Our tissue-engineering laboratory studies cultured skeletal muscle as an actuator. We need a two-finger gripper, moved by such muscle, that picks up a small resin piece under culture medium and sets it back, so that we can measure living tissue doing useful work. We build it by hand, about 20 a year, because a culture lives only a week or two. Each gripper includes a test piece and a rest for it.

It works at 37 °C in sterile, salty medium. Nothing may corrode or poison the cells.

Our culture method is fixed. Three gel sheets, each 0.4 mm thick, are stacked and grow into a muscle 8 mm long and 1.1 mm thick. Each end has 3 × 6 holes of 0.35 mm at 0.6 mm pitch, and the middle 4 mm is free. At its grown length a muscle adds 12 mN at 50 Hz, or 13 mN at 100 Hz, to a resting pull of 1 mN. At 79% of its free length it pulls 8.7 mN in all; stretched to 118%, it resists with 3 mN.

The rig has two adjustable clamps, whose jaws are 10 mm high and take flat sides 2 to 4 mm apart. Its stage lifts 5 mm. The stimulator has four isolated 20 V outputs and takes 4-way keyed plugs of 0.8 mm pitch.

| Need | Target or limit |
|---|---|
| Swing of each finger | 80° inward, 30° outward |
| Payload of each finger | 70 mg, resin pieces under medium |
| Nominal field along each muscle | 1.5 V/mm at 20 V |
| Medium over the lowered stage | 45 mm deep at most |
| Plug's mating face above the bare electrodes | 15 mm at least |
| Materials and bought parts, without cells | 60 euros at most |

## Design

**What thirteen millinewtons can move**

The muscle sets the scale of everything. It has 4 mm of free length and pulls 13 mN in all at 50 Hz, and from that I need 110° of swing. So the first number to settle is the lever at the joint.

I let each finger rest 6° inward, which leaves 74° to full inward bend. On a 0.55 mm lever that takes 0.71 mm of tendon and stretches the opposite muscle by 18%, the end of the tissue data. A 1 mm lever would nearly double the torque, but would stretch that muscle by 1.29 mm, or 32%. The finger therefore gets a hub of 1.1 mm diameter.

Something must also open the finger. A return spring would take torque from the muscle all the way in, and the muscle's resting pull would keep shifting the balance. A second muscle on the other face costs another culture, but the two resting pulls cancel and keep both tendons taut. I take the pair. The four isolated outputs suit it.

At rest, one muscle gives 13 × 0.55, less 1 × 0.55 for its opponent, 0.4 for pin friction and 0.1 for tendon stiffness: 6.1 µN·m. A 70 mg piece at its full weight, 0.69 mN, asks 5.9 µN·m at 8.6 mm, so I stop the finger at that length. Under medium a resin piece of that mass weighs only about 11 mg and asks 0.9 µN·m.

**A joint that takes almost nothing**

A flexure would avoid a bearing. But a strip of 25 µm PET, 0.8 mm wide and 1.5 mm long, needs about 3.6 µN·m to bend through 74°, which is nearly all I have left at full bend. At 6 µm it would bend easily, but buckle at about 1 mN at most, and the muscles press the joint together with 14. I use a pin: 0.4 mm wire of 316 stainless steel, which stands the salt, glued in the plate's eyes. Eyes and hub are drilled to 0.45 mm after printing. The play lets the finger cock by about 1°, or 0.13 mm at the tip.

The tendon is a PET ribbon, 0.8 mm wide and 6 µm thick. Bending it to the hub costs 0.1 µN·m. At 25 µm it would cost 7.6, more than the muscle gives. At the 14 mN of 100 Hz its stress is 14 mN / 0.0048 mm² = 2.9 MPa. All four ribbons are cut alike, as flat strips 11.2 mm long.

Past about 20° of inward bend the pulling ribbon lifts off the hub and would peel from the finger. A drop of medical adhesive closes round finger and both ribbons, from 0.65 to 2.4 mm beyond the axis. The lever there grows to about 0.66 mm at full bend, which helps just where the muscle weakens: 8.7 × 0.66 − 3 × 0.55 − 0.45 = 3.6 µN·m.

**Plate and anchors**

Each finger hangs from a flat plate, 4.4 mm wide and 0.6 mm thick, with a muscle on either face. Two rails carry the pin, 16.3 mm from the root. A 0.6 mm rail drilled 0.45 would keep 0.075 mm of wall, so each rail ends in a 1.0 mm eye with 0.275 mm.

The fixed anchor stands 1.65 mm high at the root. From there muscle, moving anchor and ribbon lie on one straight line to the hub's rim, sloping 7.8° to the plate. The moving anchor has no guide. A slide would add friction, and the anchor's weight under medium, about 0.014 mN, is nothing against 1 mN of resting tension. It floats 0.37 mm over the film at rest and 0.27 mm at full stretch. Both anchors carry 3 × 6 pillars of 0.25 mm, 1.2 mm high to hold all three sheets.

At 20 grippers a year no mould pays for itself. Plates, fingers, anchors, carriers, test piece and stand are resin prints, sealed from the cells by 2 µm of parylene, which is coated outside. One fixed and one moving anchor each serve four times.

**Gold in warm salt water**

The field needs bare electrodes beyond both ends of the muscle, and copper would poison it. Each face gets one film of 25 µm PET with 1 µm of sputtered gold, insulated except at its tabs and wire pads. Free-standing parylene film would also do, but it has to be vacuum-grown; PET comes off a roll, and the cost aim decides for it.

The tabs fold up square to the plate, 13.4 mm apart, which gives 20 / 13.4 = 1.5 V/mm. There is one above the root and a pair below, with 2.4 mm between them for the ribbon. The lower pair stands more than a millimetre beyond the moving anchor at full stretch. Left free, the tabs would curl outward to 14.6 mm apart at their tips, which gives only 1.37. So each is glued by its back to a post on the plate, 0.4 mm thick and as high as the tab. A neck past the root carries the upper posts.

The film tails run on to a printed lead carrier and are glued on either side of its tongue. Wires are bedded there in silver epoxy, potted, and led through a sleeve that holds the bought plug about 10 mm above the deepest medium. The clamp grips the sleeve, 2.9 mm thick and 12 mm long, so cable forces stay off the gold. No wire crosses a hinge.

**Lifting without pinching**

At full bend a tip presses with 3.6 / 8.6 = 0.42 mN. Two tips pinching a wet piece at a friction of 0.15 hold 0.13 mN against a weight of 0.11 mN. That is no margin, so the fingers hook instead.

The test piece is a frame with a window 5.5 mm wide and 5.9 mm high. The fingers hang slightly offset, cross inside the window and carry the frame in their V. I estimate about half a millimetre between them as they pass, still to be tested. The frame leans in a slotted stand. The stage lifts 2.5 mm before the fingers close, then sinks 4.5 mm, which clears the 3.4 mm slot.

**Building and replacing a finger**

The hub goes between the eyes and the pin through both. Then come the first film, carrier, second film, plug, wires and potting; each film's tabs are glued to their posts as it is laid. The fixed anchors drop over pegs on the plate. A silicone support, not in the model yet, slides on from the side, seats both moving anchors and holds the finger at 6° while the ribbons are drawn taut by their loose ends and glued. After sterilising, by a method still to be chosen that PET, resin and glue all stand, the gel sheets go on and grow for ten days, and the support slides off. A spent finger is unplugged and replaced whole.

**Against the brief**

- Swing, 80° and 30°: met on the tissue figures given, with 3.6 µN·m left at full inward bend. Shorter pulses may lower the pull, so it has to be measured again with them. The muscles themselves end the travel; there are no stops.
- Payload, 70 mg: to be tested. The torque is enough for resin under medium, 0.9 µN·m against 3.6, but the hanging films have to back the finger up. A dense piece that kept its full weight could be held only to about 60°; at full bend the limit is 43 mg.
- Field, 1.5 V/mm: met as the nominal figure. The posts keep the tabs straight, and so 13.4 mm apart up to their tips. The field in the tissue is to be tested. The pulses also put 20 V × 0.17 A × 2 ms × 50 Hz = 0.34 W into the medium round each working muscle; how far that warms it above 37 °C has to be worked out.
- Medium depth, 45 mm: met. The upper tabs end about 39 mm above the lowered stage.
- Plug height, 15 mm: met, about 19 mm as the fingers hang.
- No corrosion, no poison: missed at the tabs. The pulses pass more charge than gold takes reversibly, so bubbles will form on the tabs and gold will dissolve into the medium. The tabs need a coating that takes more charge, such as iridium oxide, and shorter pulses, since 2 ms would overload that coating too; both have to be worked out from the charge of a pulse, and may cost money and pull. The rest is to be tested in culture. The bare metals in the medium are gold and stainless steel; the silver epoxy is potted.
- Cost, 60 euros: not costed. PET film, resin prints, a plain wire pin and repeated anchors serve it. Prints, coatings and bought parts must be priced before release.

Two weak spots stay open. Each plate hangs on four strips of thin film, 4.5 mm long, which buckle when a finger presses sideways with its full force: 0.71 mN at the tip, 29.4 mm below the carrier's tongue, puts about 17 mN on each strip of one face, and a strip stands 8 mN at best. The plate's neck, which now ends 2.1 mm short of the tongue, has to be joined to it before release. If the stage isn't raised first, a finger that leads can tip the frame over. The flexors' outputs should stay off until the stage is up; whether the rig can do that, the laboratory has yet to say.

**Tabs still plain gold**

The model that follows has neither the tabs' new coating yet, nor other pulses. Both hold up the release of the electrode film, and with it the gripper. Resin prints can be made for the trials, but the plate's neck has yet to be joined to the tongue, and a weaker pull may still change plate and finger.

design.py (build123d, millimetres) builds the pieces and their assembly, and ends with product, the parts list, where each made piece names the folder of its shop programs. Its other words: bodies: what moves as one, the first standing still; joins: how the copies of a body hold; joints: a tree, each at 0 in the pose drawn; loose: taken away before the rest moves; flexible: thin and springy; couples: gears, screws, belts and cables; springs: their two ends; cables: drawn only; order: each copy with the way it comes from, and how far; show: about six seconds of the product at work; stands: false if it is held, hung or bolted down; mounted: what a wall, door or bench holds; set: formed after fitting; hosted: borne by the machine named in part_of; slings: cloth or cord fast to two bodies; part_of: the larger machine; yearly: how many are made in a year; spec: the ratings, loads, sizes and flows of such a product; drives: what moves each axis; tools: tool points with their payload.

FILE: design.py
"""Biohybrid gripper: two like fingers, each swung by an opposed pair of cultured muscles."""
import math

from build123d import *


# A finger is laid out along X from its root, with Y along its hinge and Z out of the plate's face.
# The printed pieces are light-cured acrylate, sealed from the tissue by 2 um of vapour-deposited parylene.

# Plate: one piece, with two rails that carry the hinge pin
HINGE_X = 16.3
PLATE_W, PLATE_T = 4.4, 0.6
RAIL_W = 0.5
WINDOW_W = PLATE_W - 2 * RAIL_W
WINDOW_X = HINGE_X - 1.5
EYE_D = 1.0  # each rail ends in an eye inside the hub's outline, to leave a wall round the pin
PEG_X, PEG_Y, PEG_D, PEG_H = 1.0, 0.8, 0.4, 0.5  # pegs that locate film and fixed anchor
GUIDE_X, GUIDE_H = 7.0, 0.15  # two low pegs under the moving anchor clock the film by its tracks' inner edges
LEAD_IN = 0.08  # on pegs and the holes that take them
GLUE_PLAY = 0.1  # on the diameter of a peg
PRINT_PLAY = 0.2  # between printed faces that run or slide

# Hinge: a polished wire, glued in both eyes. Eyes and hub are drilled; the play is 2.6 degrees of tendon travel,
# which the muscles take up as they grow, and lets the finger cock by 1 degree
PIN_D, BORE_D, PIN_CHAMFER = 0.4, 0.45, 0.05

# Finger: its hub is the pulley of both ribbons
HUB_D, HUB_L = 1.1, WINDOW_W - PRINT_PLAY
FINGER_L, FINGER_W, FINGER_T = 8.6, 0.8, 0.6
BEND_IN, BEND_OUT = 80, 30
REST_BEND = 6  # inward, as the culture support holds each finger while its ribbons are glued

# Anchors: each has 3 x 6 pillars for the muscle to grow round
ANCHOR_W = 3.8
FIXED_L, FIXED_H = 2.0, 1.65
SOCKET_SLOT_L = 0.9  # one peg's socket is round and locates the fixed anchor; the other is a slot and only clocks it
MOVING_L, MOVING_T = 3.6, 0.4
NOSE_L, NOSE_RISE = 1.2, 0.15
BAR_L, BAR_H = 0.7, 0.65
PILLAR_D, PILLAR_H, PILLAR_PITCH = 0.25, 1.2, 0.6
PILLAR_ROWS, PILLAR_COLUMNS = 3, 6
PILLAR_TIP = 0.06  # leads into the gel sheet's holes

# Muscle: living tissue. Three stamped sheets of myoblast-laden gel are laid over the pillars; in ten days of culture
# they fuse, narrow and grow fast to the pillars. It is drawn as grown.
FREE_L = 4.0
MUSCLE_L, MUSCLE_T = 2 * FIXED_L + FREE_L, 1.1
MUSCLE_ROWS = [  # from one end to the waist: place along it, width, thickness, edge radius
    (0.05, 3.15, 1.1, 0.25), (0.7, 3.15, 1.1, 0.25), (1.35, 3.15, 1.1, 0.25), (2.0, 3.05, 1.1, 0.3),
    (2.65, 2.65, 1.1, 0.4), (3.3, 2.4, 1.05, 0.45), (4.0, 2.3, 1.05, 0.45)]
MUSCLE_END_R = 0.2
MUSCLE_HOLE_D = PILLAR_D - 0.02  # the tissue grips each pillar
SHEET_W, SHEET_T, SHEET_HOLE_D = 4.5, 0.4, 0.35  # one sheet as stamped from 15 ul; all three sit on the pillars
SHEET_SLOTS, SHEET_SLOT_W, SHEET_SLOT_PITCH = (4, 3), 0.5, 0.9  # two patterns alternate in the stack
PULL_N, PEAK_PULL_N = 0.012, 0.013  # at the grown length, at 50 Hz and at 100 Hz
REST_N, SHORT_PULL_N, STRETCHED_N = 0.001, 0.0087, 0.003  # passive as grown; at 50 Hz and 79% long; passive and 118% long

# Ribbon: the tendon from the groove in the moving anchor's bar, over the hub, along the finger.
# One flat, limp strip, used four times; it takes its shape as it is laid, and is drawn taut by its loose end.
RIBBON_L, RIBBON_W = 11.2, FINGER_W
RIBBON_T = 0.006
RIBBON_R, LOOSE_ANGLE = 0.1, 15  # its bend at each end of the collar, and how far the loose end stands off
# A collar of adhesive closes round the finger and both ribbons, so that they cannot peel when they lift off the hub
COLLAR_X, COLLAR_L, COLLAR_WALLS = 0.65, 1.75, (0.14, 0.06)

# Electrode film, one on each face: gold on polymer, with no base metal in the medium. It is cut to its tracks,
# which a web under the fixed anchor ties together; the web is masked from the gold, and keeps the two poles apart.
# Parylene insulates all but the tabs and the wire pads.
FILM_T = 0.025
TAIL_L = 7.5
TRACK_W, TRACK_PITCH = 0.8, 1.6
TURN_X, BRIDGE_X, BRIDGE_W = 2.6, 4.1, 1.0
UPPER_TAB_X, LOWER_TAB_X = -1.9, 11.5
FOLD_R, FOLD_ANGLE = 0.2, 90
TAB_L, POST_T = 3.2, 0.4  # each tab is glued to a post of the plate, which keeps the film from curling away

# Leads: the films' tails are glued on either side of the lead carrier's tongue, where the wires are bedded and potted.
# The wires run up inside its sleeve to the plug, whose mouth stands 21.6 above the upper tabs.
TONGUE_X, SLEEVE_X, SLEEVE_L, SLEEVE_WALL = -4.5, -9.5, 12.0, 0.6
TONGUE_ROOT = 1.0  # the tongue runs on inside the sleeve
PLUG_SEAT, LEDGE = 1.0, 0.2  # the plug is glued so deep, on two ledges
WIRE_D = 0.38  # AWG 32
BEAD_L, BEAD_W, BEAD_H = 1.6, 0.8, 0.6
POTTING_H, POTTING_R = 0.9, 0.3
PLUG_L, PLUG_W, PLUG_T = 3.0, 4.0, 1.5  # 4-way wire-to-board plug
PLUG_WAYS, PLUG_PITCH, PLUG_HOLE_D, PLUG_HOLE_L, PLUG_KEY = 4, 0.8, 0.4, 1.2, 0.3  # 0.8 mm pitch

# The frame that the gripper picks up, and its stand
FRAME_H, FRAME_W, FRAME_T, FRAME_BAR = 13.2, 7.5, 1.0, 1.0
OPENING_W, OPENING_H = FRAME_W - 2 * FRAME_BAR, 5.9
FOOT_W, FOOT_L = 2.5, 2.5  # the foot narrows, so that the slot takes a frame that hangs twisted and turns it
STAND_L, STAND_W, STAND_EDGE_R = 15.5, 15.0, 0.4
STAND_H = 5.0
SLOT_W, SLOT_DEPTH = 1.5, 3.4
LIP_W, LIP_H = 0.5, 0.6  # lead-in on both lips of the slot
FRAME_LEAN = 10.5
APPROACH, RETREAT = 2.5, 2.0  # the rig's stage raises the stand before the fingers close, and lowers it clear of the frame

# How the fingers hang on their leads: the hinge's place, yaw and lean
HANDS = ["left", "right"]
HINGES = [(-6.1, 2.4, 18.5), (4.2, 1.2, 18.0)]
YAWS = [-25, 170]
LEANS = [0.5, 6.5]
HANG_TILT = 12

FILM_Z = PLATE_T / 2
ANCHOR_Z = FILM_Z + FILM_T
MUSCLE_Z = ANCHOR_Z + FIXED_H
GUIDE_Y = TRACK_PITCH - (TRACK_W + PEG_D + GLUE_PLAY) / 2
BEAD_X = -TAIL_L + BEAD_L / 2
PLUG_X = SLEEVE_X - SLEEVE_L + PLUG_SEAT

# Muscle, moving anchor and ribbon lie on one straight line of pull, from the muscle's root to the rim of the hub
PULL_Z = MUSCLE_Z + MUSCLE_T / 2
PULL_L = math.sqrt((HINGE_X - FIXED_L) ** 2 + PULL_Z**2 - (HUB_D / 2) ** 2)
PULL_ANGLE = math.degrees(math.atan2(PULL_Z, HINGE_X - FIXED_L) - math.atan2(HUB_D / 2, PULL_L))
MOVING_SEAT = Pos(FIXED_L, 0, MUSCLE_T / 2) * Rot(0, PULL_ANGLE, 0) * Pos(FREE_L, 0, -MUSCLE_T / 2)
RIBBON_RUN = PULL_L - FREE_L - MOVING_L + BAR_L
# From the hub the ribbon drops straight to the collar
ROOT_X, ROOT_Z = COLLAR_X, FINGER_T / 2 + RIBBON_T + RIBBON_R
ROOT_LAND = math.sqrt(ROOT_X**2 + ROOT_Z**2 - (HUB_D / 2 + RIBBON_T + RIBBON_R) ** 2)
ROOT_TURN = math.degrees(math.atan2(ROOT_X, ROOT_Z) - math.atan2(ROOT_LAND, HUB_D / 2 + RIBBON_T + RIBBON_R))

# Tracks as (from x, to x, y) runs along their middles. The upper electrode turns under the muscle and runs back past
# the root; the lower one runs down the plate and feeds a tab on either side of the ribbon.
UPPER_FOLD_X, LOWER_FOLD_X = UPPER_TAB_X + FOLD_R, LOWER_TAB_X - FOLD_R
UPPER_RUNS = [(-TAIL_L, TURN_X + BRIDGE_W, -TRACK_PITCH), (UPPER_FOLD_X, TURN_X + BRIDGE_W, 0)]
LOWER_RUNS = [(-TAIL_L, LOWER_FOLD_X, TRACK_PITCH), (BRIDGE_X, LOWER_FOLD_X, -TRACK_PITCH)]
TABS = [(UPPER_FOLD_X, 0, -1), (LOWER_FOLD_X, -TRACK_PITCH, 1), (LOWER_FOLD_X, TRACK_PITCH, 1)]  # x, y, which way along X

FROM_X = (Align.MIN, Align.CENTER)
FROM_X_ON_FACE = (Align.MIN, Align.CENTER, Align.MIN)
TO_X = (Align.MAX, Align.CENTER, Align.CENTER)
ON_FACE = (Align.CENTER, Align.CENTER, Align.MIN)


def pillar_grid():
    return GridLocations(PILLAR_PITCH, PILLAR_PITCH, PILLAR_ROWS, PILLAR_COLUMNS)


def peg_places():
    return Locations((PEG_X, -PEG_Y), (PEG_X, PEG_Y))


def make_plate():
    with BuildPart() as plate:
        with BuildSketch(Plane.XZ):
            Rectangle(HINGE_X, PLATE_T, align=FROM_X)
            with Locations((HINGE_X, 0)):
                Circle(EYE_D / 2)
                Circle(BORE_D / 2, mode=Mode.SUBTRACT)
        extrude(amount=PLATE_W / 2, both=True)
        with BuildSketch(), Locations((WINDOW_X, 0)):
            Rectangle(HINGE_X, WINDOW_W, align=FROM_X)
        extrude(amount=EYE_D, both=True, mode=Mode.SUBTRACT)
        for x, y, outward in TABS:  # posts behind the tabs of both films
            with Locations((x + outward * (FOLD_R + FILM_T + (GLUE_PLAY + POST_T) / 2), y, 0)):
                Box(POST_T, TRACK_W, 2 * (ANCHOR_Z + FOLD_R + TAB_L))
        Box(POST_T + GLUE_PLAY / 2 + FILM_T - UPPER_TAB_X, TRACK_W, PLATE_T, align=TO_X)  # the neck to the upper posts
        with peg_places():
            Cylinder(PEG_D / 2, PLATE_T + 2 * PEG_H)
        with Locations((GUIDE_X, -GUIDE_Y), (GUIDE_X, GUIDE_Y)):
            Cylinder(PEG_D / 2, PLATE_T + 2 * GUIDE_H)
        tips = [face for face in plate.faces().filter_by(Plane.XY) if len(face.edges()) == 1]
        chamfer([face.edge() for face in tips], LEAD_IN)
        mouths = plate.edges().filter_by(GeomType.CIRCLE).filter_by(lambda edge: math.isclose(edge.radius, BORE_D / 2)).group_by(Axis.Y)
        chamfer(mouths[0] + mouths[-1], PIN_CHAMFER)
    return plate.part


def make_hinge_pin():
    with BuildPart() as pin:
        Cylinder(PIN_D / 2, PLATE_W)
        chamfer(pin.edges().filter_by(GeomType.CIRCLE), PIN_CHAMFER)
    return pin.part


def make_finger():
    with BuildPart() as finger:
        Cylinder(HUB_D / 2, HUB_L, rotation=(90, 0, 0))
        with BuildSketch():
            Rectangle(FINGER_L, FINGER_W, align=FROM_X)
        extrude(amount=FINGER_T / 2, both=True)
        with Locations(Plane.XZ):
            Hole(BORE_D / 2)
        chamfer(finger.edges().filter_by(GeomType.CIRCLE).group_by(SortBy.RADIUS)[0], PIN_CHAMFER)
    return finger.part


def make_fixed_anchor():
    with BuildPart() as anchor:
        Box(FIXED_L, ANCHOR_W, FIXED_H, align=FROM_X_ON_FACE)
        with Locations((FIXED_L / 2, 0, FIXED_H)), pillar_grid():
            Cylinder(PILLAR_D / 2, PILLAR_H, align=ON_FACE)
        chamfer(anchor.edges().group_by(Axis.Z)[-1], PILLAR_TIP)
        socket_d = PEG_D + GLUE_PLAY
        with BuildSketch():
            with Locations((PEG_X, -PEG_Y)):
                Circle(socket_d / 2)
            with Locations((PEG_X, PEG_Y)):
                SlotOverall(SOCKET_SLOT_L, socket_d, rotation=90)
        extrude(amount=PEG_H + PRINT_PLAY, mode=Mode.SUBTRACT)
        chamfer(anchor.faces().sort_by(Axis.Z)[0].inner_wires().edges(), LEAD_IN)
    return anchor.part


def make_moving_anchor():
    """A floating shoe. The groove in its cross bar centres the ribbon, level with the muscle's middle."""
    bar_x = MOVING_L - BAR_L
    with BuildPart() as anchor:
        with BuildSketch(Plane.XZ):
            Polygon((0, -MOVING_T), (MOVING_L - NOSE_L, -MOVING_T), (MOVING_L, NOSE_RISE - MOVING_T),
                    (MOVING_L, BAR_H), (bar_x, BAR_H), (bar_x, 0), (0, 0), align=None)
        extrude(amount=ANCHOR_W / 2, both=True)
        with Locations((bar_x, 0, MUSCLE_T / 2)):
            Box(BAR_L, RIBBON_W + GLUE_PLAY, BAR_H, align=FROM_X_ON_FACE, mode=Mode.SUBTRACT)
        with Locations((FIXED_L / 2, 0, 0)), pillar_grid():
            Cylinder(PILLAR_D / 2, PILLAR_H, align=ON_FACE)
        chamfer(anchor.edges().group_by(Axis.Z)[-1], PILLAR_TIP)
    return anchor.part


def make_muscle():
    """Flat on the fixed anchor, then sloping to the moving one; the outer pillars show along its sides."""
    rows = MUSCLE_ROWS + [(MUSCLE_L - x, *section) for x, *section in MUSCLE_ROWS[-2::-1]]
    with BuildPart() as muscle:
        for x, width, thick, edge_r in rows:
            seat = Pos(x, 0, 0) if x <= FIXED_L else MOVING_SEAT * Pos(x - FIXED_L - FREE_L, 0, 0)
            with BuildSketch(Plane(seat * Pos(0, 0, MUSCLE_T / 2) * Plane.YZ.location)):
                RectangleRounded(width, thick, edge_r)
        loft()
        ends = muscle.faces().sort_by(Axis.X)
        fillet(ends[0].edges() + ends[-1].edges(), MUSCLE_END_R)
        with Locations(Pos(0, 0, 0), MOVING_SEAT), Locations((FIXED_L / 2, 0, 0)), pillar_grid():
            Cylinder(MUSCLE_HOLE_D / 2, 3 * MUSCLE_T, mode=Mode.SUBTRACT)
    return muscle.part


def ribbon(toward):
    """The strip as it lies, about the hub's axis, with the finger bent so many degrees toward its side."""
    hub_r, bend_r = (HUB_D + RIBBON_T) / 2, RIBBON_R + RIBBON_T / 2
    with BuildPart() as strip:
        with BuildLine(Plane.XZ) as spine:
            run = Line((-RIBBON_RUN, hub_r), (0, hub_r))
            wrap = JernArc(run @ 1, run % 1, hub_r, PULL_ANGLE + toward - ROOT_TURN)
            land = Line(wrap @ 1, wrap @ 1 + (wrap % 1) * ROOT_LAND)
            root = JernArc(land @ 1, land % 1, bend_r, ROOT_TURN)
            lap = Line(root @ 1, root @ 1 + (root % 1) * COLLAR_L)
            lift = JernArc(lap @ 1, lap % 1, bend_r, LOOSE_ANGLE)
            loose = RIBBON_L - sum(edge.length for edge in spine.edges())
            Line(lift @ 1, lift @ 1 + (lift % 1) * loose)
        with BuildSketch(Plane((-RIBBON_RUN, 0, hub_r), x_dir=(0, 1, 0), z_dir=(1, 0, 0))):
            Rectangle(RIBBON_W, RIBBON_T)
        sweep(path=spine.line)
    return strip.part


def make_ribbon_1():
    return ribbon(REST_BEND)


def make_ribbon_2():
    return ribbon(-REST_BEND)


def make_glue_collar():
    core_t = FINGER_T + 2 * RIBBON_T
    with BuildPart() as collar:
        for x, wall in zip((0, COLLAR_L), COLLAR_WALLS):
            with BuildSketch(Plane.YZ.offset(x)):
                RectangleRounded(FINGER_W + 2 * wall, core_t + 2 * wall, wall)
        loft()
        with BuildSketch(Plane.YZ):
            Rectangle(FINGER_W, core_t)
        extrude(amount=COLLAR_L, mode=Mode.SUBTRACT)
    return collar.part


def film_pattern():
    """What lies flat: each electrode's two runs and their bridge, and the web with its peg holes."""
    with BuildSketch() as pattern:
        for runs, bridge_x in ((UPPER_RUNS, TURN_X), (LOWER_RUNS, BRIDGE_X)):
            for start, end, y in runs:
                with Locations((start, y)):
                    Rectangle(end - start, TRACK_W, align=FROM_X)
            (_, _, first_y), (_, _, second_y) = runs
            with Locations((bridge_x, (first_y + second_y) / 2)):
                Rectangle(BRIDGE_W, abs(first_y - second_y), align=FROM_X)
        Rectangle(FIXED_L, 2 * TRACK_PITCH, align=FROM_X)
        with peg_places():
            Circle((PEG_D + GLUE_PLAY) / 2, mode=Mode.SUBTRACT)
    return pattern.sketch


def make_electrode_film():
    """The three bare tabs are folded square to the plate, and stand straight against its posts."""
    pattern = film_pattern()
    with BuildPart() as film:
        extrude(pattern, amount=FILM_T)
        for x, y, outward in TABS:
            with BuildLine(Plane.XZ.offset(-y)) as spine:
                fold = JernArc((x, FILM_T / 2), (outward, 0), FOLD_R + FILM_T / 2, outward * FOLD_ANGLE)
                Line(fold @ 1, fold @ 1 + (fold % 1) * TAB_L)
            with BuildSketch(Plane((x, y, FILM_T / 2), x_dir=(0, 1, 0), z_dir=(1, 0, 0))):
                Rectangle(TRACK_W, FILM_T)
            sweep(path=spine.line)
    return film.part


def make_lead_carrier():
    """A flat-sided sleeve with the plug in its top. Its tongue is as thick as the plate, and keeps the tails parallel."""
    seat_w, seat_t = PLUG_W + PRINT_PLAY, PLUG_T + PRINT_PLAY
    with BuildPart() as carrier:
        with Locations((SLEEVE_X, 0, 0)):
            Box(SLEEVE_L, seat_w + 2 * SLEEVE_WALL, seat_t + 2 * SLEEVE_WALL, align=TO_X)
            fillet(carrier.edges().filter_by(Axis.X), SLEEVE_WALL / 2)
            Box(SLEEVE_L, seat_w - 2 * LEDGE, seat_t, align=TO_X, mode=Mode.SUBTRACT)
        with Locations((PLUG_X, 0, 0)):
            Box(PLUG_L, seat_w, seat_t, align=TO_X, mode=Mode.SUBTRACT)
        chamfer(carrier.faces().sort_by(Axis.X)[0].inner_wires()[0].edges(), PLUG_KEY / 2)
        with Locations((PLUG_X, PLUG_PITCH, (seat_t + SLEEVE_WALL) / 2)):
            Box(PLUG_L, PLUG_KEY + PRINT_PLAY, 2 * SLEEVE_WALL, align=TO_X, mode=Mode.SUBTRACT)
        with Locations((TONGUE_X, 0, 0)):
            Box(TONGUE_X - SLEEVE_X + TONGUE_ROOT, PLATE_W, PLATE_T, align=TO_X)
    return carrier.part


def make_resin_bead():
    with BuildPart() as bead:
        with BuildSketch():
            SlotOverall(BEAD_L, BEAD_W)
        extrude(amount=BEAD_H)
        fillet(bead.edges().group_by(Axis.Z)[-1], BEAD_W / 3)
    return bead.part


def make_potting():
    """Cast over one face of the tongue: it buries both pads, both beads and the wires as far as the sleeve."""
    bead = make_resin_bead()
    with BuildPart() as potting:
        with Locations((SLEEVE_X, 0, 0)):
            Box(TONGUE_X - SLEEVE_X, PLATE_W, POTTING_H, align=FROM_X_ON_FACE)
        fillet(potting.edges().group_by(Axis.Z)[-1].sort_by(Axis.X)[1:], POTTING_R)
        with Locations((0, -TRACK_PITCH), (0, TRACK_PITCH)):
            with Locations((-TAIL_L, 0)):
                Box(TAIL_L, TRACK_W, FILM_T, align=FROM_X_ON_FACE, mode=Mode.SUBTRACT)
            with Locations((BEAD_X, 0, FILM_T)):
                add(bead, mode=Mode.SUBTRACT)
            with Locations((-TAIL_L + BEAD_W / 2, 0, FILM_T + BEAD_H / 2)):
                Cylinder(WIRE_D / 2, TAIL_L, rotation=(0, -90, 0), align=ON_FACE, mode=Mode.SUBTRACT)
    return potting.part


def make_plug():
    """The wires enter at x = 0; a rib keys it to the lead carrier and to the stimulator's socket."""
    with BuildPart() as plug:
        Box(PLUG_L, PLUG_W, PLUG_T, align=TO_X)
        chamfer(plug.edges().group_by(Axis.X)[0], PLUG_KEY / 2)
        with Locations((0, PLUG_PITCH, PLUG_T / 2)):
            Box(PLUG_L - PLUG_KEY, PLUG_KEY, PLUG_KEY, align=(Align.MAX, Align.CENTER, Align.MIN))
        with Locations(Plane.YZ, Plane.YZ.offset(-PLUG_L)), GridLocations(PLUG_PITCH, 0, PLUG_WAYS, 1):
            Cylinder(PLUG_HOLE_D / 2, 2 * PLUG_HOLE_L, mode=Mode.SUBTRACT)
    return plug.part


def make_frame():
    with BuildPart() as frame:
        with BuildSketch():
            Polygon((0, 0), (0, -FOOT_W / 2), (FOOT_L, -FRAME_W / 2), (FRAME_H, -FRAME_W / 2), (FRAME_H, 0), align=None)
            mirror(about=Plane.XZ)
            with Locations((FRAME_H - FRAME_BAR - OPENING_H, 0)):
                Rectangle(OPENING_H, OPENING_W, align=FROM_X, mode=Mode.SUBTRACT)
        extrude(amount=FRAME_T)
    return frame.part


def make_stand():
    with BuildPart() as stand:
        Box(STAND_L, STAND_W, STAND_H, align=ON_FACE)
        fillet(stand.edges().filter_by(Axis.Z) + stand.edges().group_by(Axis.Z)[-1], STAND_EDGE_R)
        with BuildSketch(Plane.XZ):
            Polygon((0, STAND_H - SLOT_DEPTH), (SLOT_W / 2, STAND_H - SLOT_DEPTH), (SLOT_W / 2, STAND_H - LIP_H),
                    (SLOT_W / 2 + LIP_W, STAND_H), (0, STAND_H), align=None)
            mirror(about=Plane.YZ)
        extrude(amount=STAND_W, both=True, mode=Mode.SUBTRACT)
    return stand.part


# Each finger has two like faces: first the flexor's, toward the other finger, then the extensor's.
UNITS = [Pos(hinge) * Rot(-HANG_TILT, 0, 0) * Rot(0, 0, yaw) * Rot(0, 90 + lean, 0) * Pos(-HINGE_X, 0, 0)
         for hinge, yaw, lean in zip(HINGES, YAWS, LEANS)]
FINGERS = [unit * Pos(HINGE_X, 0, 0) * Rot(0, -REST_BEND, 0) for unit in UNITS]
FACES = [unit * Rot(turn, 0, 0) for unit in UNITS for turn in (0, 180)]
MOVING = [face * Pos(0, 0, MUSCLE_Z) * MOVING_SEAT for face in FACES]
RIBBONS = [face * Pos(HINGE_X, 0, 0) * Rot(0, PULL_ANGLE, 0) for face in FACES]
BEADS = [face * Pos(BEAD_X, y, ANCHOR_Z) for face in FACES for y in (-TRACK_PITCH, TRACK_PITCH)]
FRAME_FOOT_Z = STAND_H - SLOT_DEPTH + FRAME_T * math.sin(math.radians(FRAME_LEAN))
FRAME_PLACE = Pos(SLOT_W / 2, 0, FRAME_FOOT_Z) * Rot(0, -90 - FRAME_LEAN, 0)

if __name__ == "__main__":
    plate, pin, finger, collar = make_plate(), make_hinge_pin(), make_finger(), make_glue_collar()
    fixed_anchor, moving_anchor, muscle = make_fixed_anchor(), make_moving_anchor(), make_muscle()
    flexor_ribbon, extensor_ribbon = make_ribbon_1(), make_ribbon_2()
    film, carrier, bead, potting, plug = make_electrode_film(), make_lead_carrier(), make_resin_bead(), make_potting(), make_plug()
    assembly = Compound(children=[
        *[unit * plate for unit in UNITS],  # Plate
        *[unit * Pos(HINGE_X, 0, 0) * Rot(90, 0, 0) * pin for unit in UNITS],  # Hinge pin
        *[place * finger for place in FINGERS],  # Finger
        *[face * Pos(0, 0, FILM_Z) * film for face in FACES],  # Electrode film
        *[face * Pos(0, 0, ANCHOR_Z) * fixed_anchor for face in FACES],  # Fixed anchor
        *[place * moving_anchor for place in MOVING],  # Moving anchor
        *[face * Pos(0, 0, MUSCLE_Z) * muscle for face in FACES],  # Muscle
        *[place * flexor_ribbon for place in RIBBONS[::2]],  # Ribbon 1
        *[place * extensor_ribbon for place in RIBBONS[1::2]],  # Ribbon 2
        *[place * Pos(COLLAR_X, 0, 0) * collar for place in FINGERS],  # Glue collar
        *[unit * carrier for unit in UNITS],  # Lead carrier
        *[place * bead for place in BEADS],  # Conductive resin bead
        *[face * Pos(0, 0, FILM_Z) * potting for face in FACES],  # Lead potting
        *[unit * Pos(PLUG_X, 0, 0) * plug for unit in UNITS],  # Lead plug
        Pos(0, 0, 0) * make_stand(),  # Stand-1
        FRAME_PLACE * make_frame(),  # Frame-1
    ])


def point(place, *xyz):
    return list((place * Pos(*xyz)).position)


def way(place, *xyz):
    return list((place * Pos(*xyz)).position - place.position)


def net_torque(pull, lever, opposing):
    """N m at the joint: the pulling muscle, less the opposing one, the pin's friction and the ribbons' stiffness."""
    return (pull * lever - opposing * LEVER - PIN_FRICTION * (pull + opposing) * PIN_D / 2 - RIBBON_N_MM) / 1000


# For each face: its number, its finger's number, and the body of its moving anchor
SIDES = [(n, (n + 1) // 2, f"{HANDS[(n - 1) // 2]} {'flexor' if n % 2 else 'extensor'} anchor") for n in range(1, len(FACES) + 1)]
LEVER = HUB_D / 2
BENT_LEVER = 0.66  # at full bend the flexor's ribbon has left the hub, and pulls on the collar
PIN_FRICTION, RIBBON_N_MM = 0.15, 0.0001
STROKE_PER_DEGREE = math.radians(LEVER)
PAYLOAD_KG = 0.00007
TIP_N = PULL_N * LEVER / FINGER_L
OPEN, GRIP, CARRY = ({"left": left, "right": right} for left, right in ((-20, -25), (45, 71), (37, 73)))
DARK_RED, LIGHT_RED = "#a8140c plastic", "#dc380e plastic"  # one translucent resin, lighter where it is thin


def ribbon_of(n):
    return f"Ribbon {2 - n % 2}-{(n + 1) // 2}"


def face_joins(n, unit):
    return [[f"Electrode film-{n}", f"Plate-{unit}", "glue"],
            [f"Electrode film-{n}", f"Lead carrier-{unit}", "glue"],
            [f"Conductive resin bead-{2 * n - 1}", f"Electrode film-{n}", "glue"],
            [f"Conductive resin bead-{2 * n}", f"Electrode film-{n}", "glue"],
            [f"Lead potting-{n}", f"Lead carrier-{unit}", "glue"],
            [f"Fixed anchor-{n}", f"Electrode film-{n}", "glue"],
            [f"Muscle-{n}", f"Fixed anchor-{n}", "press"],  # it shrinks and grows fast on the pillars of both anchors
            [f"Moving anchor-{n}", ribbon_of(n), "glue"],
            [f"Finger-{unit}", ribbon_of(n), "glue"]]


def unit_joins(unit):
    return [[f"Hinge pin-{unit}", f"Plate-{unit}", "glue"],
            [f"Glue collar-{unit}", f"Finger-{unit}", "glue"],
            [f"Lead plug-{unit}", f"Lead carrier-{unit}", "glue"]]


def face_wires(n):
    """From the beads of the upper and the lower electrode, through potting and sleeve, to their ways in the plug."""
    face = FACES[n - 1]
    up = way(face, -1, 0, 0)
    ends = [(-TRACK_PITCH, -1.5 * PLUG_PITCH, "black plastic"), (TRACK_PITCH, 0.5 * PLUG_PITCH, "yellow plastic")]
    return [{"d": WIRE_D, "finish": finish, "through": [
        ["plates", point(face, BEAD_X + BEAD_L / 4, track_y, ANCHOR_Z + BEAD_H / 2), up],
        ["plates", point(face, SLEEVE_X - 2 * TONGUE_ROOT, track_y, ANCHOR_Z + BEAD_H / 2), up],
        ["plates", point(face, PLUG_X, plug_y, 0), up],
        ["plates", point(face, PLUG_X - PLUG_HOLE_L, plug_y, 0), up]]} for track_y, plug_y, finish in ends]


def finger_steps(unit):
    """The culture support slides over the plate's edge once the fixed anchors are on. It seats both moving anchors and holds
    the finger while the ribbons are drawn taut and glued, and while the muscles grow; then it frees both sides at once."""
    place, faces = UNITS[unit - 1], (2 * unit - 1, 2 * unit)

    def laid(name, n):
        return {"put": [name], "from": way(FACES[n - 1], 0, 0, 1), "travel": 4}

    return [{"put": [f"Plate-{unit}"]},
            {"put": [f"Finger-{unit}"], "from": way(place, 1, 0, 0), "travel": 4},
            {"put": [f"Hinge pin-{unit}"], "from": way(place, 0, 1, 0), "travel": 5},
            laid(f"Electrode film-{faces[0]}", faces[0]),
            laid(f"Lead carrier-{unit}", faces[1]),
            laid(f"Electrode film-{faces[1]}", faces[1]),
            {"put": [f"Lead plug-{unit}"], "from": way(place, -1, 0, 0), "travel": 4},
            *[{"put": [f"Conductive resin bead-{2 * n - 1}", f"Conductive resin bead-{2 * n}"], "in_place": "poured"} for n in faces],
            *[{"put": [f"Lead potting-{n}"], "in_place": "poured"} for n in faces],
            *[laid(f"{name}-{n}", n) for name in ("Fixed anchor", "Moving anchor") for n in faces],
            *[{"put": [ribbon_of(n)], "in_place": "wound"} for n in faces],
            {"put": [f"Glue collar-{unit}"], "in_place": "poured"},
            # After sterilising: three gel sheets on each face, which grow in place into the muscle in ten days at 37 C
            *[{"put": [f"Muscle-{n}"], "in_place": "poured"} for n in faces]]


product = {
    "name": "Biohybrid two-finger gripper",
    "yearly": 20,  # built by hand in a laboratory; a finger lives for a week or two
    "pieces": {
        "Plate": {"folder": "plate", "material": "resin", "finish": DARK_RED},
        "Hinge pin": {"folder": "hinge_pin", "material": "stainless steel 316", "finish": "stainless steel"},
        "Finger": {"folder": "finger", "material": "resin", "finish": LIGHT_RED},
        "Fixed anchor": {"folder": "fixed_anchor", "material": "resin", "finish": DARK_RED},
        "Moving anchor": {"folder": "moving_anchor", "material": "resin", "finish": LIGHT_RED},
        # Cells and gel are bought; no machine makes the muscle, which the laboratory stamps as sheets and grows on its anchors
        "Muscle": {"bought": "primary rat skeletal myoblasts in basement-membrane gel, 45 ul at 10^8 cells/ml",
                   "material": "living tissue", "finish": "#ffbca4 rubber", "flexible": True, "grams": 0.025},
        # Both are the same flat strip, and differ only in how they lie
        "Ribbon 1": {"folder": "ribbon_1", "material": "PET", "finish": "clear", "flexible": True, "set": True},
        "Ribbon 2": {"folder": "ribbon_2", "material": "PET", "finish": "clear", "flexible": True, "set": True},
        "Glue collar": {"bought": "light-cured medical adhesive, ISO 10993, one drop", "material": "acrylic", "finish": "#f0784c plastic", "grams": 0.0006},
        "Electrode film": {"folder": "electrode_film", "material": "PET", "finish": "gold", "flexible": True},
        "Lead carrier": {"folder": "lead_carrier", "material": "resin", "finish": "clear"},
        "Conductive resin bead": {"bought": "silver-filled conductive epoxy, one drop", "material": "epoxy", "finish": "grey plastic", "grams": 0.002},
        "Lead potting": {"bought": "light-cured medical adhesive, ISO 10993, 16 ul", "material": "acrylic", "finish": "clear", "grams": 0.018},
        "Lead plug": {"bought": "keyed connector plug, 4-way, 0.8 mm pitch, 30 V 0.5 A", "material": "PA6", "finish": "white plastic", "grams": 0.025},
        # Stand and frame are no parts of the robot, but what it works on; the laboratory prints them too
        "Stand": {"folder": "stand", "material": "resin", "finish": "clear"},
        "Frame": {"folder": "frame", "material": "resin", "finish": "#d8dca8 plastic"},
    },
    "bodies": {
        "plates": [],
        **{f"{hand} finger": [f"Finger-{unit}", f"Glue collar-{unit}"] for unit, hand in enumerate(HANDS, 1)},
        **{anchor: [f"Moving anchor-{n}", ribbon_of(n)] for n, _, anchor in SIDES},
        "stand": ["Stand-1"],
        "picked frame": ["Frame-1"],
    },
    "joins": [join for unit in (1, 2) for join in unit_joins(unit)] + [join for n, unit, _ in SIDES for join in face_joins(n, unit)],
    "joints": [
        *[{"name": hand, "type": "hinge", "on": "plates", "moves": f"{hand} finger", "at": point(place, 0, 0, 0), "axis": way(place, 0, -1, 0),
           "range": [-BEND_OUT - REST_BEND, BEND_IN - REST_BEND]} for hand, place in zip(HANDS, FINGERS)],
        # The moving anchors have no guide: they float, and the tension of muscle and ribbon keeps them on their line
        *[{"name": anchor, "type": "slide", "on": "plates", "moves": anchor, "at": point(MOVING[n - 1], FIXED_L / 2, 0, MUSCLE_T / 2),
           "axis": way(MOVING[n - 1], -1, 0, 0)} for n, _, anchor in SIDES],
        # No axis of the robot: the rig's stage raises the stand to the fingers, and lowers it away again
        {"name": "stage", "type": "slide", "on": "plates", "moves": "stand", "at": [0, 0, 0], "axis": [0, 0, 1], "range": [-RETREAT, APPROACH], "hosted": True},
        # No axis of the robot: the frame lies free in its slot, and hangs in the V of the crossed fingers
        {"name": "lift", "type": "slide", "on": "stand", "moves": "picked frame", "at": point(FRAME_PLACE, 0, 0, FRAME_T / 2),
         "axis": way(FRAME_PLACE, 1, 0, 0), "range": [0, APPROACH + RETREAT], "loose": True},
    ],
    # 110 degrees take 1.06 mm of ribbon on the hub's radius, and 1.2 mm of the flexor's, which lifts off toward the collar.
    "couples": [{"follows": anchor, "drive": HANDS[unit - 1], "ratio": STROKE_PER_DEGREE if n % 2 else -STROKE_PER_DEGREE,
                 "between": [ribbon_of(n), f"Finger-{unit}"], "friction": True} for n, unit, anchor in SIDES],
    "slings": [[ribbon_of(n), anchor, f"{HANDS[unit - 1]} finger"] for n, unit, anchor in SIDES],
    # A muscle is no spring with a free length: the tissue's own 1 mN at rest keeps both ribbons taut
    "springs": [{"copy": f"Muscle-{n}", "from": ["plates", point(FACES[n - 1], FIXED_L / 2, 0, PULL_Z)],
                 "to": [anchor, point(MOVING[n - 1], FIXED_L / 2, 0, MUSCLE_T / 2)]} for n, _, anchor in SIDES],
    # Net at the joint: 6.6 uN m at the grown length and 100 Hz (peak), 5.5 at 60 degrees, 3.6 at full bend and 50 Hz (rated).
    # Only the flexor is named; the like muscle on the other face opens the finger
    "drives": [{"joint": HANDS[unit - 1], "by": [f"Muscle-{n}", f"Moving anchor-{n}"], "rated": net_torque(SHORT_PULL_N, BENT_LEVER, STRETCHED_N),
                "peak": net_torque(PEAK_PULL_N + REST_N, LEVER, REST_N), "speed": 300, "brake": False} for n, unit, _ in SIDES[::2]],
    # The robot works only under the medium, where a resin workpiece of 70 mg weighs 0.11 mN and asks 0.9 uN m at the tip.
    # Without buoyancy it asks 5.9 there, a stall figure that the muscle holds to 60 degrees; at full bend it holds 43 mg.
    "tools": [{"on": f"Finger-{unit}", "at": point(place, FINGER_L, 0, 0), "payload_kg": PAYLOAD_KG} for unit, place in enumerate(FINGERS, 1)],
    # Supply: a stimulator outside the tank with four isolated outputs, each 20 V, about 0.17 A in two-phase pulses
    # of 2 ms at 50 Hz, limited to 0.25 A and blocked against direct current by a capacitor; its stop switch opens
    # all four, and the fingers relax. The muscles' 1.5 V/mm is nominal: these 20 V over the 13.4 mm between the tabs.
    #   Output 1, left flexor: Lead plug-1 ways 1 and 3, beads 1 and 2, upper and lower tabs of Electrode film-1
    #   Output 2, left extensor: Lead plug-1 ways 4 and 2, beads 3 and 4, upper and lower tabs of Electrode film-2
    #   Output 3, right flexor: Lead plug-2 ways 1 and 3, beads 5 and 6, upper and lower tabs of Electrode film-3
    #   Output 4, right extensor: Lead plug-2 ways 4 and 2, beads 7 and 8, upper and lower tabs of Electrode film-4
    # The culture medium closes each circuit from tab to tab along its muscle. No wire crosses a hinge.
    # There is no brake, encoder or sensor.
    "cables": [wire for n, _, _ in SIDES for wire in face_wires(n)],
    "order": [
        {"put": ["Stand-1"]},
        {"put": ["Frame-1"], "from": way(FRAME_PLACE, 1, 0, 0), "travel": 6},
        *[step for unit, hand in enumerate(HANDS, 1) for step in (
            {"group": f"{hand} unit", "steps": finger_steps(unit)},
            {"put": [f"@{hand} unit"], "from": way(UNITS[unit - 1], -1, 0, 0), "travel": 20})],
    ],
    # The fingers open, cross in the frame's window and carry the frame while the stand sinks away; then they set it back
    "show": [
        {"move": {**OPEN, "stage": APPROACH}, "seconds": 1.0},
        {"move": GRIP, "seconds": 1.0},
        {"move": {**CARRY, "stage": -RETREAT, "lift": APPROACH + RETREAT}, "seconds": 1.2},
        {"move": {**GRIP, "stage": APPROACH, "lift": 0}, "seconds": 1.2},
        {"move": OPEN, "seconds": 1.0},
        {"move": {"left": 0, "right": 0, "stage": 0}, "seconds": 0.8},
    ],
    # Each finger hangs by its films from its lead carrier, whose flat sides the rig's holder grips.
    "part_of": "culture-tank rig with holder, stage and stimulator",
    "stands": False,
    "mounted": ["Lead carrier-1", "Lead carrier-2"],
    "spec": {
        "grams": 1.8,
        "volts": 20,
        "loads": [{"on": f"Finger-{unit}", "newtons": TIP_N, "way": way(place, 0, 0, -1), "at": point(place, FINGER_L, 0, 0)} for unit, place in enumerate(FINGERS, 1)]
        + [{"joint": hand, "newton_metres": PEAK_PULL_N * LEVER / 1000} for hand in HANDS],
        "work": [{"drive": anchor, "by": "motor", "out": hand, "travel": BEND_IN + BEND_OUT, "rated": PULL_N}
                 for hand, (_, _, anchor) in zip(HANDS, SIDES[::2])],
    },
}
